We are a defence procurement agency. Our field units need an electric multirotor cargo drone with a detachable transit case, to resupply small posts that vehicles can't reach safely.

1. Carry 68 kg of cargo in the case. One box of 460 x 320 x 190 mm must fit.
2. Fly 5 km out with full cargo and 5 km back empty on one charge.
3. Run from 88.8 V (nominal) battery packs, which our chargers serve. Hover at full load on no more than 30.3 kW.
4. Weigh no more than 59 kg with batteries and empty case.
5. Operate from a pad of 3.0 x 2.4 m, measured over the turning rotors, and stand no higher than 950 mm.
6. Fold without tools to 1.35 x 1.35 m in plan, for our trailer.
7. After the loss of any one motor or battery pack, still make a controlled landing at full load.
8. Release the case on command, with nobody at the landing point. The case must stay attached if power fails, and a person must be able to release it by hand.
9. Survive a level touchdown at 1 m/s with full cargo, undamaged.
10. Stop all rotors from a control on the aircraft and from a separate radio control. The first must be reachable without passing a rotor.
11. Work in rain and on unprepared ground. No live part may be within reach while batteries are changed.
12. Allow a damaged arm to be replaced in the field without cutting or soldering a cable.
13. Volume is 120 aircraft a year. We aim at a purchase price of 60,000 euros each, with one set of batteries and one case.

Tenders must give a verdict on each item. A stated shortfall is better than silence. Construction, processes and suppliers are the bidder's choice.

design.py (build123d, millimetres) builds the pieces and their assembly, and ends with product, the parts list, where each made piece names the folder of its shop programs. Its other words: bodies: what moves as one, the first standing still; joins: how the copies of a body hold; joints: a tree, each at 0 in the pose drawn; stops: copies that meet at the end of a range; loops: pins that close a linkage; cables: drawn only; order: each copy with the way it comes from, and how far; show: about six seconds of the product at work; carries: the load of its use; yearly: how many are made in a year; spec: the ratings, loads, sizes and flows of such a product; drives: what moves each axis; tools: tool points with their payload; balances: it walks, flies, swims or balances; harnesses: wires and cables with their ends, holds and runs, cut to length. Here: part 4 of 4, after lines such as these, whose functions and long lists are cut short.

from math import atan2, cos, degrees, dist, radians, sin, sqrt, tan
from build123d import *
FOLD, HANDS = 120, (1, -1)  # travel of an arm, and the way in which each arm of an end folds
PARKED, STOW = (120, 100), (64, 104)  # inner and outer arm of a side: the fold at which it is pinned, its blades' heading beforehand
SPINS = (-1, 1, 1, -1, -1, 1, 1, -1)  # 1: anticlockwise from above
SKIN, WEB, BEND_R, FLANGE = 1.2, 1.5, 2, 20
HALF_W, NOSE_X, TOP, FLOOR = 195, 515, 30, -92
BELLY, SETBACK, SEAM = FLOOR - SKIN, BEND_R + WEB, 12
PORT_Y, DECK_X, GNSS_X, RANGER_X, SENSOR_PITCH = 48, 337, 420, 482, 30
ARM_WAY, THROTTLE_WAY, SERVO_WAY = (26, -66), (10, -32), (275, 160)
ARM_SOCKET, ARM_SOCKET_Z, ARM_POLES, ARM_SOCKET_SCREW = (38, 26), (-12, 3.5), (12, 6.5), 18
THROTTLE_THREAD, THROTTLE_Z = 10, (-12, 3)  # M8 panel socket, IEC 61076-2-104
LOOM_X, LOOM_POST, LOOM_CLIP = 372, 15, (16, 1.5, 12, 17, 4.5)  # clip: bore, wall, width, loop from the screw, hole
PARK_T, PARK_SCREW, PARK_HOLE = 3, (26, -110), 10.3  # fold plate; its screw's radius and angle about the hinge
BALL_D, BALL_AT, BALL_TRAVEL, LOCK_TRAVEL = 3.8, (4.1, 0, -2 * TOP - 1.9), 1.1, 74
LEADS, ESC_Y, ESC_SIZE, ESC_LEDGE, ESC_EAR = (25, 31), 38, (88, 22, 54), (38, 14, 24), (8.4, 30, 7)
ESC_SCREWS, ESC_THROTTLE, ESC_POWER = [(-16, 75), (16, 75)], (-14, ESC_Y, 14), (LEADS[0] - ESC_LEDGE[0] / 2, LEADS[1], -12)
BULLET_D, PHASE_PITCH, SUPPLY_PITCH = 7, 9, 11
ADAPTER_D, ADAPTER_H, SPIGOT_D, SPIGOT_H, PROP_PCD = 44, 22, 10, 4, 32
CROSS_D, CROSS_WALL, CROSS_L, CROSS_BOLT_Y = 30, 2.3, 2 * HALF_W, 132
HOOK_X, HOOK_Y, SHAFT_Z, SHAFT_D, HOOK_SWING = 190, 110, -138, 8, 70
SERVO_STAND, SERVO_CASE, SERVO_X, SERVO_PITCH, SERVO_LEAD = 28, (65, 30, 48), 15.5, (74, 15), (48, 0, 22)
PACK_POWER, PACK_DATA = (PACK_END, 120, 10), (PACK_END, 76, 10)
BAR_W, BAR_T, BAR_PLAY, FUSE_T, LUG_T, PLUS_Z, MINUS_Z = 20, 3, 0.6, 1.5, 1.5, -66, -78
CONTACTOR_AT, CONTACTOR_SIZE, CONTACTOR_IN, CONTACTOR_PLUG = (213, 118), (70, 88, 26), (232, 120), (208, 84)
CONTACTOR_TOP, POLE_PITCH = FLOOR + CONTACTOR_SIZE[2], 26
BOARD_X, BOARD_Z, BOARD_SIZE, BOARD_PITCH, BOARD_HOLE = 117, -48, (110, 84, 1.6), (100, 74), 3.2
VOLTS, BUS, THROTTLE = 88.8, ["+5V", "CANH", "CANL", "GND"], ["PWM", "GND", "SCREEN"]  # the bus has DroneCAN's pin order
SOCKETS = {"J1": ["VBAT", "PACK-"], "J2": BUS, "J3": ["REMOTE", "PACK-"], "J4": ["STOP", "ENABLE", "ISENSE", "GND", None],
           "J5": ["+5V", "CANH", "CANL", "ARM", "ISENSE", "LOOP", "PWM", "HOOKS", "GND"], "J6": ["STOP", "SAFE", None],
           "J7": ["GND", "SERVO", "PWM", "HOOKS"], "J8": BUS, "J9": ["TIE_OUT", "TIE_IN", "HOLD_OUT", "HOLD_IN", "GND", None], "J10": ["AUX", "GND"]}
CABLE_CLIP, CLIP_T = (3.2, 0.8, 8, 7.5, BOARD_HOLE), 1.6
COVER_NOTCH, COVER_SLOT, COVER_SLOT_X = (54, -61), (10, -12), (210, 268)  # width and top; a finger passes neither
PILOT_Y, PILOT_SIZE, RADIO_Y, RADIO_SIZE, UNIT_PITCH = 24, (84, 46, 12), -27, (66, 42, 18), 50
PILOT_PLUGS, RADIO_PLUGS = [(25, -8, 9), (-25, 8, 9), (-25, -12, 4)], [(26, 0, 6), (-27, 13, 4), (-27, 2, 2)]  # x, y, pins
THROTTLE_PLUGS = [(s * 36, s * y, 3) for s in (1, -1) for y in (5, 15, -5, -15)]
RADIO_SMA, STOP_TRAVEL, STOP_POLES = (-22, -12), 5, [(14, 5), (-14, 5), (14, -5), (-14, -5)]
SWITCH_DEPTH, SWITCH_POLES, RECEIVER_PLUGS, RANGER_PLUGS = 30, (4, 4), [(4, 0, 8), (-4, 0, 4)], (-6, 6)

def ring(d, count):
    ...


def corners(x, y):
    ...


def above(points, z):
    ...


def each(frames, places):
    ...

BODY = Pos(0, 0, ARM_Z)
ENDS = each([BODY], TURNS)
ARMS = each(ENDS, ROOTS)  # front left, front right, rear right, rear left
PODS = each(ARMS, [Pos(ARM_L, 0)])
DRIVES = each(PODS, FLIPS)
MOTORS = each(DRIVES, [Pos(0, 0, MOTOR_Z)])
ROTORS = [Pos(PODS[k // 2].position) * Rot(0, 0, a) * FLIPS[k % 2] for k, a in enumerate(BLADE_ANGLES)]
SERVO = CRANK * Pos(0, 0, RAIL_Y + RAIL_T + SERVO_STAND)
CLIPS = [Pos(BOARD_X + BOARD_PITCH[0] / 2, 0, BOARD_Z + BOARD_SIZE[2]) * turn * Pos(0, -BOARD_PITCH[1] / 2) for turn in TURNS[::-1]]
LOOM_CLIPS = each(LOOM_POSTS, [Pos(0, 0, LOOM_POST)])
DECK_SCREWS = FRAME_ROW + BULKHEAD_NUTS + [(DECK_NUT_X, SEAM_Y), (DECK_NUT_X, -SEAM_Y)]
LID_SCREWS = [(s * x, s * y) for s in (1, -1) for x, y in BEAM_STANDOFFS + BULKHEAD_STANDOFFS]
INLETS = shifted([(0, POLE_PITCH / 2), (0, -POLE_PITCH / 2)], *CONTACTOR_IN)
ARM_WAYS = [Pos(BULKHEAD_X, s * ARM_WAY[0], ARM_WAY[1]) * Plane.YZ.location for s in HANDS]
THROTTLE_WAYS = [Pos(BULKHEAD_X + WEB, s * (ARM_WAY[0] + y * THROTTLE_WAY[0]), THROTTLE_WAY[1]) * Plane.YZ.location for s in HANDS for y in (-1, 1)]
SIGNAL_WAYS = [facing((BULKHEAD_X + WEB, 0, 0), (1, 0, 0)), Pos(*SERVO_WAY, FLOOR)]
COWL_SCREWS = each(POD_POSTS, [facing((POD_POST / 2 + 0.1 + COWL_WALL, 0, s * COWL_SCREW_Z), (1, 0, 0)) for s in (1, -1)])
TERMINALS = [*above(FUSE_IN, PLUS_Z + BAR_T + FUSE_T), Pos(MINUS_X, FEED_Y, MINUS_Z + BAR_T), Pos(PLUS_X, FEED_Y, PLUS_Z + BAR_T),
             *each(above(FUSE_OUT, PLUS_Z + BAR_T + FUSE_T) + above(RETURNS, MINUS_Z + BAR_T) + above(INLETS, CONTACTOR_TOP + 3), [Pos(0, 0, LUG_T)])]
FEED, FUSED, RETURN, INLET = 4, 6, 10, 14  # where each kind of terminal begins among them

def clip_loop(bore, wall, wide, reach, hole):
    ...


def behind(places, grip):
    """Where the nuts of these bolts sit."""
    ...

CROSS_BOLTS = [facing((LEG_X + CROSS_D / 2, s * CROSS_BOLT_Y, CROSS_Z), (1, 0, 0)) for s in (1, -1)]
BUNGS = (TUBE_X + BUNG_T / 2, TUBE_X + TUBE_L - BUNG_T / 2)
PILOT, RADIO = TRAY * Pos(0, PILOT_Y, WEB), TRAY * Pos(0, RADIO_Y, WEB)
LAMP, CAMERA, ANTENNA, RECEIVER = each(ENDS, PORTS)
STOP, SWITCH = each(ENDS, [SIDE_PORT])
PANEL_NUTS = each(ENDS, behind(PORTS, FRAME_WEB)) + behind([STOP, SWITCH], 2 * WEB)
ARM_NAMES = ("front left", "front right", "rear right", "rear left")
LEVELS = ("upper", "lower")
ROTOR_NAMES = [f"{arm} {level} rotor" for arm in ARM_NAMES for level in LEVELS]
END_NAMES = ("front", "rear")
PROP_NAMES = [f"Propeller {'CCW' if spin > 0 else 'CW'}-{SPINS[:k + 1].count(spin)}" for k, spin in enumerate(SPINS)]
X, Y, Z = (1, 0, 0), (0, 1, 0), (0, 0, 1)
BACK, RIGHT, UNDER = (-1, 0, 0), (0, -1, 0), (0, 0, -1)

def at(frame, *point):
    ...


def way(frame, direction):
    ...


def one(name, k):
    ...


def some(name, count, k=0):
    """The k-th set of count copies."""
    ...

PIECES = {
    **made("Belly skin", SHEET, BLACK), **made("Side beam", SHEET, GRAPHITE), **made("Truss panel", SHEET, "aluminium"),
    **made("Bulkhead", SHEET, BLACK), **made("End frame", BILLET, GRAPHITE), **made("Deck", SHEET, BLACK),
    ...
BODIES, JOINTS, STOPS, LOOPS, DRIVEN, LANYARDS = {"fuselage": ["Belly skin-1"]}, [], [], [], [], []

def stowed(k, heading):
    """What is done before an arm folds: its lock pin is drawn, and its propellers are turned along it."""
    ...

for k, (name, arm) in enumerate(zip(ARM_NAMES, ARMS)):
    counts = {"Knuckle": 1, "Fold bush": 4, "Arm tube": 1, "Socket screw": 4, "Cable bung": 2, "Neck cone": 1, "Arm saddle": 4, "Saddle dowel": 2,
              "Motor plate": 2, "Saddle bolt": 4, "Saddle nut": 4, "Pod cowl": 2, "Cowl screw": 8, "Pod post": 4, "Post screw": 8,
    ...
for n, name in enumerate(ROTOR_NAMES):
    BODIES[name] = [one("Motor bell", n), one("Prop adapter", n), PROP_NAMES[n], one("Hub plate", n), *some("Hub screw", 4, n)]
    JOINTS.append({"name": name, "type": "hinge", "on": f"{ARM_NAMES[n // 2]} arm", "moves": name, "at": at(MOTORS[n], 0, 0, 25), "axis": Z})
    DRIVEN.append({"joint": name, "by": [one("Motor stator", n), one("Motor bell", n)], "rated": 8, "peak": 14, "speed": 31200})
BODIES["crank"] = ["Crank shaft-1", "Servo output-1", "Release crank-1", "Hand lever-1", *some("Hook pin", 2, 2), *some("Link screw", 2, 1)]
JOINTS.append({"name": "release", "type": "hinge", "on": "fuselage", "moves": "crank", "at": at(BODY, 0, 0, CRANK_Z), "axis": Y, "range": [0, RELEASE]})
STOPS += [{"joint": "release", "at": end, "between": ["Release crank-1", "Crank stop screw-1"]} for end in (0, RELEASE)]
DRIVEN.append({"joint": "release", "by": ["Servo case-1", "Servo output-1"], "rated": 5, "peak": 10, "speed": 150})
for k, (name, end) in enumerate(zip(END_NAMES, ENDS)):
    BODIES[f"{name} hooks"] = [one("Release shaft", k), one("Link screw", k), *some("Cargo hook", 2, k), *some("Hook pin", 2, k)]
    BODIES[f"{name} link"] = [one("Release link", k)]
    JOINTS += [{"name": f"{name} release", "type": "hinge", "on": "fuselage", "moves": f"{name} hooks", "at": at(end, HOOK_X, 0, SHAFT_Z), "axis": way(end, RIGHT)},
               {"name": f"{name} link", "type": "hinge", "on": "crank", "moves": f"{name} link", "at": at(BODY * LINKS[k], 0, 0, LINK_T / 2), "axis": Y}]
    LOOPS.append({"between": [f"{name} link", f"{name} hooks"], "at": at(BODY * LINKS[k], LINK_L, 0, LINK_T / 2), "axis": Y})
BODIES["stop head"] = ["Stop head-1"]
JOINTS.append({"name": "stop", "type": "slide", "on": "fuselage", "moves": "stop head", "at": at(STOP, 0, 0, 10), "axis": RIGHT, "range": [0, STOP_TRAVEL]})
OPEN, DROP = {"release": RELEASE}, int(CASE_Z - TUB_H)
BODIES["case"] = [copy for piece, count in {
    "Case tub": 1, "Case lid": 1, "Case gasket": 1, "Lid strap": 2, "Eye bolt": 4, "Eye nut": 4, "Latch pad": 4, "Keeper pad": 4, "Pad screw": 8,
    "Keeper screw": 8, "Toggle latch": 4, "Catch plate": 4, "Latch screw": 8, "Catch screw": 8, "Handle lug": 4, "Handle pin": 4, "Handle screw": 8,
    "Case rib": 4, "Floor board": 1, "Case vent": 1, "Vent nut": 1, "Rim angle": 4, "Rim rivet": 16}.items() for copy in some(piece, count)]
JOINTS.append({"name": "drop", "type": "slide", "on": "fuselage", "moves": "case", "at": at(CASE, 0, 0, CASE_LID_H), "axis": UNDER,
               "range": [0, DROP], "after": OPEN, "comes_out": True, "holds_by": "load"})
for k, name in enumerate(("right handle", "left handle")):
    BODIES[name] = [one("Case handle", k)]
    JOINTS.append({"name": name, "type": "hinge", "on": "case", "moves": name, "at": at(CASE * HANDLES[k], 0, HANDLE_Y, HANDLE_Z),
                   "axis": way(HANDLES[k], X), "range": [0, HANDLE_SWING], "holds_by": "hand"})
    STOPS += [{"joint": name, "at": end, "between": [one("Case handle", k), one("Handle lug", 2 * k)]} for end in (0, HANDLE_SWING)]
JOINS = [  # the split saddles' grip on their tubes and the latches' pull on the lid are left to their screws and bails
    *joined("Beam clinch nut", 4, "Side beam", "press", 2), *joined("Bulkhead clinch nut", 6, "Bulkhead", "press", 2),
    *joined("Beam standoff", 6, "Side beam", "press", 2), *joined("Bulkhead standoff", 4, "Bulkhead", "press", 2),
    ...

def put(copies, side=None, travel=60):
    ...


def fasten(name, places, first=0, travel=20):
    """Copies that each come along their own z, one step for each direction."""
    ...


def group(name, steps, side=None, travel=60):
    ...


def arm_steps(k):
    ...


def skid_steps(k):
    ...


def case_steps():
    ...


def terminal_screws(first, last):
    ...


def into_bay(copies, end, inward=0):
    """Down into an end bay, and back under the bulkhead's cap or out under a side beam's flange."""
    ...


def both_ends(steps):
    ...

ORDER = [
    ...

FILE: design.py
    *both_ends(lambda k, end: [
        put(some("Eye guide", 2, k), way(end, Y), 90), put(some("Guide bolt", 4, k), way(end, Y), 90), put(some("Guide nut", 4, k), way(end, RIGHT), 20)]),
    put("Servo bracket-1", Y, 90), put(["Servo case-1", "Servo output-1"], Y, 90), put(some("Servo bolt", 4), Y, 90), put(some("Servo nut", 4), RIGHT, 20),
    put("Servo gland-1", Z, 140), put("Signal gland nut-3", UNDER),
    # supply
    put(some("Motor fuse", 8), Z, 120), put(terminal_screws(0, None), Z, 120), put(some("Terminal cap", 4) + some("Terminal boot", 4), Z, 120),
    put(some("Cover standoff", 4) + some("Loom standoff", 4), Z, 140), put(some("Cover screw", 4) + some("Loom screw", 4), UNDER),
    # skids
    put(some("Skid saddle", 8)[::2], UNDER), put(some("Cross tube", 2), UNDER), put(some("Skid saddle", 8)[1::2], UNDER),
    put(some("Clamp bolt", 8), UNDER, 70),
    *both_ends(lambda k, end: [into_bay(some("Clamp nut", 4, k)[::3], end, -30), into_bay(some("Clamp nut", 4, k)[1:3], end, 30)]), *skid_steps(0), *skid_steps(1),
    *fasten("Cross bolt", each(ENDS, CROSS_BOLTS), travel=50), *fasten("Cross nut", each(ENDS, behind(CROSS_BOLTS, CROSS_D))),
    # avionics
    put(some("Power board", 2), Z, 100), put(some("Board screw", 4), Z, 100), put(some("Cable clip", 4), Z, 100), put(some("Clip screw", 4), Z, 100),
    put(some("Tray standoff", 4), Z, 140), put(some("Standoff screw", 4), UNDER), put(some("Tray damper", 4), Z, 120),
    *group("avionics", [put("Avionics tray-1"), put(["Flight controller-1", "Radio-1"], Z), put(some("Avionics screw", 4), UNDER, 20)], Z, 100),
    put(some("Tray screw", 4), Z, 100), put("Rangefinder-1", Z, 80), put(some("Rangefinder screw", 2), UNDER, 20),
    put(["Nose lamp-1", "Camera-1"], X), put(["Antenna-1", "Stop receiver-1"], BACK),
    put(["Stop button-1", "Stop head-1"], Y), put("Master switch-1", RIGHT), *fasten("Panel nut", PANEL_NUTS, travel=45), put("Stop contacts-1", RIGHT, 20),
    # arms
    *[step for k in range(4) for step in arm_steps(k)], put(some("Loom clip", 4), Z, 120), put(some("Loom screw", 4, 1), Z, 120),
    put("Keel cover-1", Z, 130), put(some("Cover screw", 4, 1), Z, 40),
    *[put(one("Pod cowl", k), way(drive, Y), 100) for k, drive in enumerate(DRIVES)], *fasten("Cowl screw", each(PODS, COWL_SCREWS)),
    *both_ends(lambda k, end: group(f"deck {k + 1}", [
        put(one("Deck", k)), put(one("GNSS receiver", k), Z), put(some("GNSS screw", 2, k), UNDER, 20)], Z)),
    put(some("Deck screw", 2 * len(DECK_SCREWS)), Z, 30),
    # propellers, packs and load
    *fasten("Prop adapter", ROTORS), put(PROP_NAMES[::2], Z), put(PROP_NAMES[1::2], UNDER), *fasten("Hub plate", ROTORS),
    *fasten("Hub screw", each(ROTORS, above(ring(PROP_PCD, 4), 0)), travel=70),
    put(some("Battery pack", 2), Z, 140),
    {"put": some("Pack strap", 4), "in_place": "threaded"},
    *group("lid", [put("Battery lid-1"), put("Lid gasket-1", UNDER)], Z), put(some("Lid screw", len(LID_SCREWS)), Z, 40),
    *case_steps()]

# ---------------------------------------------------------------- wiring
# Rails    88.8 V  two packs, each through its contactor to the busbars: 171 A each, 50 mm2 leads, slow 400 A fuse; one alone bears a landing of a minute;
#                  a slow 100 A fuse and 10 mm2 leads for each motor; the supply floats, and the airframe carries no current
#          12 V    each power board, isolated, from its pack's 2 A outlet: 3.3 A, for servo and lamp (front), radio and camera (rear);
#                  either board feeds both contactors and stop loops, and holds both shut, through the "tie" lead (J9)
#          5 V     each power board: 3 A, for the flight controller (two inputs) and the units on its CAN bus
# Motors   each on its speed controller by "phases" (63 A); supply (43 A, 94 A for a landing of 40 s) by "feed" and "arm", which part at the bulkhead;
#          each throttle has its own PWM output, plugs and cable ("throttle", "arm"); the mixer shares a pod's power evenly between its rotors
# Servo    PWM and position feedback through the front board's J5 and J7, by "release"; the rear J7 is spare
# Sensors  two CAN lines, each terminated in the flight controller and in a GNSS receiver, with the rangefinder or stop receiver on the way
#          and a pack on a short stub (J2); the heading comes from the two GNSS antennas, not from a compass; current from the contactor on J4
# Stop     a contact of the button and one of the radio stop receiver in each board's loop (J6), by "tail": they open both contactors
#          and cut the servo, so that the hooks are shut by hand; the flight controller reads both loops before it arms
# Off      the master switch shorts the remote pins of both converters (J3); packs are switched off at their own buttons to be changed
MOTOR_AMPS, PHASE_AMPS, PACK_AMPS, PACK_MM2 = 43, 63, 171, 50
COLOURS = {"GND": "black", "PACK-": "black", "CANH": "white", "CANL": "blue", "PWM": "orange", "ARM": "violet", "ENABLE": "violet", "SAFE": "violet",
           "ISENSE": "yellow", "LOOP": "green", "HOOKS": "grey", "SCREEN": "grey", "REMOTE": "brown", "TX>RX": "yellow", "RX>TX": "green"}
BULLETS, THREADED = {"amps": 90, "mm2": 10}, {"fitted_in_place": True}


def plug(copy, by, frame, point, out, row=Y, **more):
    return {"on": copy, "by": by, "at": at(frame, *point), "out": way(frame, out), "row": way(frame, row), **more}


def lug(k, n, **more):
    screw = one("Terminal screw", len(TERMINALS) * k + n)
    return plug(screw, "ring M6", ENDS[k] * TERMINALS[n], (0, 0, -LUG_T), X, Z, **more)


def socket(k, ref, **more):
    return {"board": one("Power board", k), "ref": ref, "keyed": "labelled", **more}


def hold(frame, point, along=X, **how):
    return {**how, "at": at(frame, *point), "along": way(frame, along)}


def run(frame, *via, **cover):
    """Ends, holds, lengths and points of a frame."""
    return {"via": [at(frame, *v) if isinstance(v, tuple) else v for v in via], **cover}


def pin_to_pin(nets, a, b, amps, size="AWG26", skip=0):
    return [[net, f"{a}.{n + 1}", f"{b}.{skip + n + 1}", f"{size} {COLOURS.get(net, 'red')} silicone", amps if COLOURS.get(net, "black") == "black" else 0.02]
            for n, net in enumerate(nets) if net]


def lead(name, after, a, b, frame, route, nets, amps, size="AWG26", holds=None):
    return {"name": name, "after": after, "ends": {"a": a, "b": b}, "holds": holds or {}, "runs": [run(frame, "a", *route, "b", cover="twisted")],
            "wires": pin_to_pin(nets, "a", "b", amps, size)}


def arm_poles(k, i, by, z, out, **more):
    """One motor's two contacts in an arm's socket, plus above minus."""
    place, x = ENDS[k // 2] * ARM_WAYS[k % 2], HANDS[k % 2] * (-1, 1)[i] * ARM_POLES[0]
    return plug(one("Arm socket", k), by, place, (x, 0, z), out, pins={pin: at(place, x, s * ARM_POLES[1], z) for pin, s in (("1", 1), ("2", -1))}, **more)


def supply_wires(level, plus, minus, to):
    return [[f"{level.upper()}+", plus, f"{to}.1", "10 mm2 red silicone", MOTOR_AMPS], ["PACK-", minus, f"{to}.2", "10 mm2 black silicone", MOTOR_AMPS]]


def feed_harness(n):
    ends = {"fuse": lug(n // 4, FUSED + n % 4), "minus": lug(n // 4, RETURN + n % 4), "socket": arm_poles(n // 2, n % 2, "lead", ARM_SOCKET_Z[0], UNDER)}
    return {"name": f"{ROTOR_NAMES[n]} feed", "after": ends["fuse"]["on"], "ends": ends, "runs": [["fuse", 55, "socket"], ["minus", 34, "socket"]],
            "wires": supply_wires(LEVELS[n % 2], "fuse.1", "minus.1", "socket")}


def arm_harness(k):
    """Laid in the bare tube, and plugged in once the arm is on."""
    end, s, pod, fitted = ENDS[k // 2], HANDS[k % 2], PODS[k], {"after": one("Lock pin", k), "keyed": "labelled"}
    ends, wires, cables = {}, [], []
    runs = [run(end, "clip", 44, "join"), run(end, "join", 340, (450, s * 52, -22), (470, s * 108, -2), "root", cover="braid"), run(end, "root", 460, "tip", cover="braid")]
    for i, level in enumerate(LEVELS):
        n = 2 * k + i
        esc = one("Speed controller", n)
        ends[level] = plug(esc, "bullet", DRIVES[n], ESC_POWER, BACK, Z, pitch=SUPPLY_PITCH, after=one("Saddle nut", 4 * k), **BULLETS)
        ends[f"{level}_input"] = plug(esc, "M8 3", DRIVES[n], ESC_THROTTLE, RIGHT, X, after=one("Saddle nut", 4 * k), keyed="labelled")
        ends[f"{level}_feed"] = arm_poles(k, i, "bullet", ARM_SOCKET_Z[1], Z, **fitted, **BULLETS)
        ends[f"{level}_throttle"] = plug(one("Throttle socket", n), "M8 3", end * THROTTLE_WAYS[n % 4], (0, 0, THROTTLE_Z[1]), Z, **fitted)
        runs += [[f"{level}_feed", 43, "clip"], [f"{level}_throttle", 70, "join"], ["tip", 82, level], ["tip", 80, f"{level}_input"]]
        wires += supply_wires(level, f"{level}_feed.1", f"{level}_feed.2", level)
        cables.append({"kind": "2x0.14 screened twisted cable", "d": 2.6, "from": f"{level}_throttle", "to": f"{level}_input",
                       "cores": [[net, str(pin + 1), str(pin + 1), COLOURS[net], 0.02] for pin, net in enumerate(THROTTLE)]})
    holds = {"clip": hold(end * LOOM_CLIPS[k % 2], clip_loop(*LOOM_CLIP), by=one("Loom clip", k)), "join": hold(end, (412, s * ARM_WAY[0], -50), (0.8, 0, 0.6)),
             **{name: hold(ARMS[k], (x, 0, 0), by=bung) for name, x, bung in zip(("root", "tip"), BUNGS, some("Cable bung", 2, k))}}
    return {"name": f"{ARM_NAMES[k]} arm", "after": one("Arm tube", k), "ends": ends, "holds": holds, "runs": runs, "wires": wires, "cables": cables}


def phase_harness(n):
    return {"name": f"{ROTOR_NAMES[n]} phases", "after": one("Motor screw", 4 * n), "runs": [["motor", 20, "esc"]],
            "ends": {"motor": plug(one("Motor base", n), "lead", MOTORS[n], (*LEADS, 0), UNDER, X, pitch=PHASE_PITCH),
                     "esc": plug(one("Speed controller", n), "bullet", DRIVES[n], (*LEADS, 0), Z, X, pitch=PHASE_PITCH, **BULLETS)},
            "wires": [[phase, f"esc.{i + 1}", f"motor.{i + 1}", "10 mm2 black silicone", PHASE_AMPS] for i, phase in enumerate("UVW")]}


def pilot_plug(x, y, pins):
    return plug("Flight controller-1", f"JST GH {pins}", PILOT, (x, y, PILOT_SIZE[2]), Z, keyed="labelled")


def throttle_harness(k):
    end, s = ENDS[k // 2], HANDS[k % 2]
    ends, runs, wires = {}, [], []
    for n, level in enumerate(LEVELS, 2 * k):
        ends[level] = pilot_plug(*THROTTLE_PLUGS[n])
        ends[f"{level}_socket"] = plug(one("Throttle socket", n), "solder", end * THROTTLE_WAYS[n % 4], (0, 0, THROTTLE_Z[0]), UNDER, pitch=2)
        runs += [run(end, level, (150, 175, 175, 150)[k], (110, s * 40, -24), "clip", cover="twisted"), run(end, "clip", 145, f"{level}_socket", cover="twisted")]
        wires += pin_to_pin(THROTTLE, level, f"{level}_socket", 0.02)
    return {"name": f"{ARM_NAMES[k]} throttle", "after": "Tray screw-1", "ends": ends, "runs": runs, "wires": wires,
            "holds": {"clip": hold(end * CLIPS[k % 2], clip_loop(*CABLE_CLIP), by=one("Cable clip", k))}}


def end_harnesses(k, end):
    name, pack, board, slot = END_NAMES[k], one("Battery pack", k), one("Board screw", 2 * k), COVER_SLOT_X[0]
    rings = {"plus": lug(k, INLET, mm2=PACK_MM2), "minus": lug(k, INLET + 1, mm2=PACK_MM2)}  # narrow-palm tube lugs
    return [
        {"name": f"{name} pack", "after": rings["plus"]["on"], "ends": {"pack": plug(pack, "SB175", end, PACK_POWER, X, RIGHT, after=pack), **rings},
         "runs": [run(end, "pack", 130, (275, y, -25), pole) for pole, (x, y) in zip(rings, INLETS)],
         "wires": [["PACK+", "pack.1", "plus.1", f"{PACK_MM2} mm2 red silicone", PACK_AMPS], ["PACK-", "pack.2", "minus.1", f"{PACK_MM2} mm2 black silicone", PACK_AMPS]]},
        {"name": f"{name} outlet", "after": board, "holds": {"fork": hold(end, (192, 34, -16))},
         "ends": {"j1": socket(k, "J1"), "j2": socket(k, "J2"), "pack": plug(pack, "push-pull 6", end, PACK_DATA, X, after=pack)},
         "runs": [run(end, "j1", 46, "fork", cover="twisted"), run(end, "j2", 50, "fork", cover="twisted"),
                  run(end, "fork", 95, (slot, 48, -20), (slot, 62, -20), (222, 76, -4), "pack", cover="sleeve")],
         "wires": pin_to_pin(BUS, "j2", "pack", 0.05) + pin_to_pin(SOCKETS["J1"], "j1", "pack", 0.5, "AWG22", len(BUS))},
        lead(f"{name} contactor", board, socket(k, "J4"), plug(one("Contactor", k), "JST GH 5", end, (*CONTACTOR_PLUG, CONTACTOR_TOP), Z, X),
             end, [120, (195, 28, -30), (slot, 46, -32), (slot, 66, -34)], SOCKETS["J4"], 0.1),
        lead(f"{name} pilot", "Tray screw-1", socket(k, "J5"), pilot_plug(*PILOT_PLUGS[k]), end, [78], SOCKETS["J5"], 0.6)]


def sensor_harness(k, ends, runs, wires, cables, holds):
    """What passes a bulkhead's middle gland: the CAN line, through the ends "in" and "out" to the GNSS receiver, and the leads given."""
    end, reach = ENDS[k], (100, 120)[k]
    gnss = plug(one("GNSS receiver", k), "JST GH 4", end, (GNSS_X, 0, TOP + SKIN), UNDER, keyed="labelled", **THREADED)
    return {"name": ("nose", "tail")[k], "after": "Stop contacts-1", "ends": {"j8": socket(k, "J8"), "gnss": gnss, **ends},
            "holds": {"gland": hold(end * SIGNAL_WAYS[0], (0, 0, 4), Z, by=one("Signal gland", k)), "inner": hold(end, (205, -8, -10)),
                      "outer": hold(end, (375, 0, 0)), **holds},
            "runs": [run(end, "j8", 70, "inner", cover="twisted"), run(end, "inner", 120, "gland", 56, "outer", cover="braid"),
                     *[run(end, "outer", length, to, cover="twisted") for length, to in ((90, "gnss"), (reach, "in"), (reach, "out"))], *runs],
            "wires": pin_to_pin(BUS, "j8", "in", 0.24) + pin_to_pin(BUS, "out", "gnss", 0.12) + wires, "cables": cables}


def radio_plug(n):
    return plug("Radio-1", f"JST GH {RADIO_PLUGS[n][2]}", RADIO, (*RADIO_PLUGS[n][:2], RADIO_SIZE[2]), Z)


def on_board(k, y):
    return hold(ENDS[k], (BOARD_X - 15, y, BOARD_Z + BOARD_SIZE[2] + 2), by="tape", on=one("Power board", k))


def poles(copy, by, frame, points, z):
    return plug(copy, by, frame, (0, 0, z), UNDER, pins={str(n + 1): at(frame, *p, z) for n, p in enumerate(points)})


HARNESSES = [
    *[harness(k) for harness in (arm_harness, throttle_harness) for k in range(4)], *[harness(n) for harness in (feed_harness, phase_harness) for n in range(8)],
    *both_ends(end_harnesses),
    sensor_harness(
        0, {"j10": socket(0, "J10"), "radio": radio_plug(0),
            **{name: plug("Rangefinder-1", "JST GH 4", BODY * Pos(RANGER_X, 0, -TOP), (-9, y, 11.2), BACK, keyed="either way round", **THREADED)
               for name, y in zip(("in", "out"), RANGER_PLUGS)},
            "lamp": plug("Nose lamp-1", "JST GH 2", LAMP, (0, 0, -34), UNDER, **THREADED), "camera": plug("Camera-1", "JST GH 6", CAMERA, (0, 0, -34), UNDER, **THREADED)},
        [run(BODY, "j10", 70, "inner", cover="twisted"), run(BODY, "outer", 120, "lamp", cover="twisted"),
         run(BODY, "radio", 108, "tape", 125, (165, -32, -18), "inner"), run(BODY, "outer", 120, "camera")],
        pin_to_pin(SOCKETS["J10"], "j10", "lamp", 0.17),
        [{"kind": "6x0.08 screened twisted pair cable", "d": 3.2, "from": "radio", "to": "camera", "cores": [
            [net, str(n + 1), str(n + 1), colour, 0.17] for n, (net, colour) in enumerate(
                zip(("+12V", "GND", "TD+", "TD-", "RD+", "RD-"), ("red", "black", "white", "orange", "grey", "green")))]}],
        {"tape": on_board(0, -37)}),
    sensor_harness(
        1, {"front": socket(0, "J6"), "rear": socket(1, "J6"), "radio": plug("Radio-1", "SMA", RADIO, (*RADIO_SMA, RADIO_SIZE[2] + 4), Z, exit=BACK),
            **{name: plug("Stop receiver-1", f"JST GH {pins}", RECEIVER, (x, y, -34), UNDER, **THREADED) for name, (x, y, pins) in zip(("in", "out"), RECEIVER_PLUGS)},
            "antenna": plug("Antenna-1", "SMA", ANTENNA, (0, 0, -19), UNDER, **THREADED), "stop": poles("Stop contacts-1", "ferrule", STOP, STOP_POLES, -47)},
        [run(ENDS[1], "rear", 75, "inner"), run(ENDS[1], "outer", 125, "antenna"), run(BODY, "radio", 120, "coax", 120, (-160, 28, -20), "inner"),
         run(BODY, "stop", 235, (COVER_SLOT_X[0], 66, -26), (COVER_SLOT_X[0], 44, -26), (185, -18, -14), "fork", cover="sleeve"),
         run(BODY, "front", 30, "fork", 37, "fore", 255, (40, 0, -4), (-40, 30, -4), "aft", 125, (-165, 34, -18), "inner", cover="sleeve")],
        [[net, a, b, f"AWG26 {colour} silicone", 0.02] for k, (name, colour) in enumerate(zip(END_NAMES, ("grey", "violet"))) for net, a, b in (
            ("STOP", f"{name}.1", f"stop.{2 * k + 1}"), ("RELAY", f"stop.{2 * k + 2}", f"in.{2 * k + 5}"), ("SAFE", f"in.{2 * k + 6}", f"{name}.2"))],
        [{"kind": "coax RG316", "d": 2.5, "from": "radio", "to": "antenna"}],
        {"fork": hold(BODY, (132, -30, -28), (0.8, 0, 0.6)), "fore": on_board(0, -31), "aft": on_board(1, -37), "coax": on_board(1, -31)}),
    {"name": "master", "after": "Stop contacts-1", "holds": {"fork": hold(ENDS[1], (175, 18, -4)), "tape": on_board(0, -23)},
     "ends": {"front": socket(0, "J3"), "rear": socket(1, "J3"), "switch": poles("Master switch-1", "solder", SWITCH, corners(*SWITCH_POLES), -SWITCH_DEPTH)},
     "runs": [run(ENDS[1], "switch", 180, (COVER_SLOT_X[0], 66, -26), (COVER_SLOT_X[0], 44, -26), "fork", cover="sleeve"),
              run(ENDS[1], "fork", 65, "rear", cover="twisted"), run(BODY, "fork", 300, (0, -8, -2), "tape", 60, "front", cover="twisted")],
     "wires": [wire for k, name in enumerate(END_NAMES) for wire in pin_to_pin(SOCKETS["J3"], name, "switch", 0.02, skip=2 * k)]},
    lead("tie", "Tray screw-1", socket(0, "J9"), socket(1, "J9"), BODY, [185, (0, 0, -10)], [], 0) | {"wires": [
        [f"{SOCKETS['J9'][a - 1]}>{SOCKETS['J9'][b - 1]}" if a != b else "GND", f"a.{a}", f"b.{b}", f"AWG26 {colour} silicone", 0.1]
        for a, b, colour in ((1, 2, "red"), (2, 1, "red"), (3, 4, "violet"), (4, 3, "violet"), (5, 5, "black"))]},
    lead("release", "Board screw-1", socket(0, "J7", **THREADED), plug("Servo case-1", "lead", BODY * SERVO, SERVO_LEAD, X, pitch=1.7), BODY,
         [300, (200, 16, -12), (255, 26, -18), (COVER_SLOT_X[1], 46, -22), (COVER_SLOT_X[1], 66, -26), (298, 110, -56), "gland", 110, "mount", 140], SOCKETS["J7"], 1.2, "AWG22",
         {"gland": hold(BODY * SIGNAL_WAYS[1], (0, 0, 4), Z, by="Servo gland-1"), "mount": hold(BODY, (180, 170, BELLY - 2.5), by="glue", on="Belly skin-1")}),
    lead("telemetry", "Tray screw-1", pilot_plug(*PILOT_PLUGS[2]), radio_plug(1), BODY, [50], [None, "TX>RX", "RX>TX", "GND"], 0.02),
    lead("radio supply", "Tray screw-1", socket(1, "J10"), radio_plug(2), BODY, [65, "tape", 110], SOCKETS["J10"], 0.7, holds={"tape": on_board(1, -23)})]

SPUN = {name: 1080 * spin for name, spin in zip(ROTOR_NAMES, SPINS)}
STOWED = {joint: value for k in range(4) for joint, value in stowed(k, STOW[k % 2]).items()}
product = {
    "name": "Coaxial cargo drone",
    "yearly": 120,
    "pieces": PIECES, "bodies": BODIES, "joins": JOINS, "joints": JOINTS, "stops": STOPS, "loops": LOOPS, "drives": DRIVEN, "order": ORDER,
    "harnesses": HARNESSES, "cables": LANYARDS,
    "tools": [{"on": "Cargo rail-1", "at": at(BODY, 0, 0, SHAFT_Z), "payload_kg": 68}],
    "balances": True,
    "carries": [{"on": ["Floor board-1"], "newtons": 667}],
    "spec": {"size": [None, None, 855], "grams": 59000, "volts": VOLTS, "watts": 30300,
             "loads": [{"on": "Motor base-1", "newtons": 600, "way": Z, "at": at(MOTORS[0], 0, 0, 0)},  # a pod's full thrust
                       {"joint": "release", "newton_metres": 4}]},  # the eyes' friction under the full load
    "show": [{"move": SPUN, "seconds": 2, "steady": True}, {"move": OPEN, "seconds": 1}, {"move": {"drop": DROP}, "seconds": 0.6},
             {"move": {joint: value + SPUN.get(joint, 0) for joint, value in STOWED.items() if "lock" not in joint}, "seconds": 0.4},
             {"move": {f"{name} lock": LOCK_TRAVEL for name in ARM_NAMES}, "seconds": 0.4},
             *[{"move": {f"{name} fold": fold for name in ARM_NAMES[k::2]}, "seconds": 1} for k, fold in enumerate(PARKED)],
             {"move": {f"{name} lock": PARK_T for name in ARM_NAMES}, "seconds": 0.4}, {"move": {f"{name} ball": 0 for name in ARM_NAMES}, "seconds": 0.1}],
}
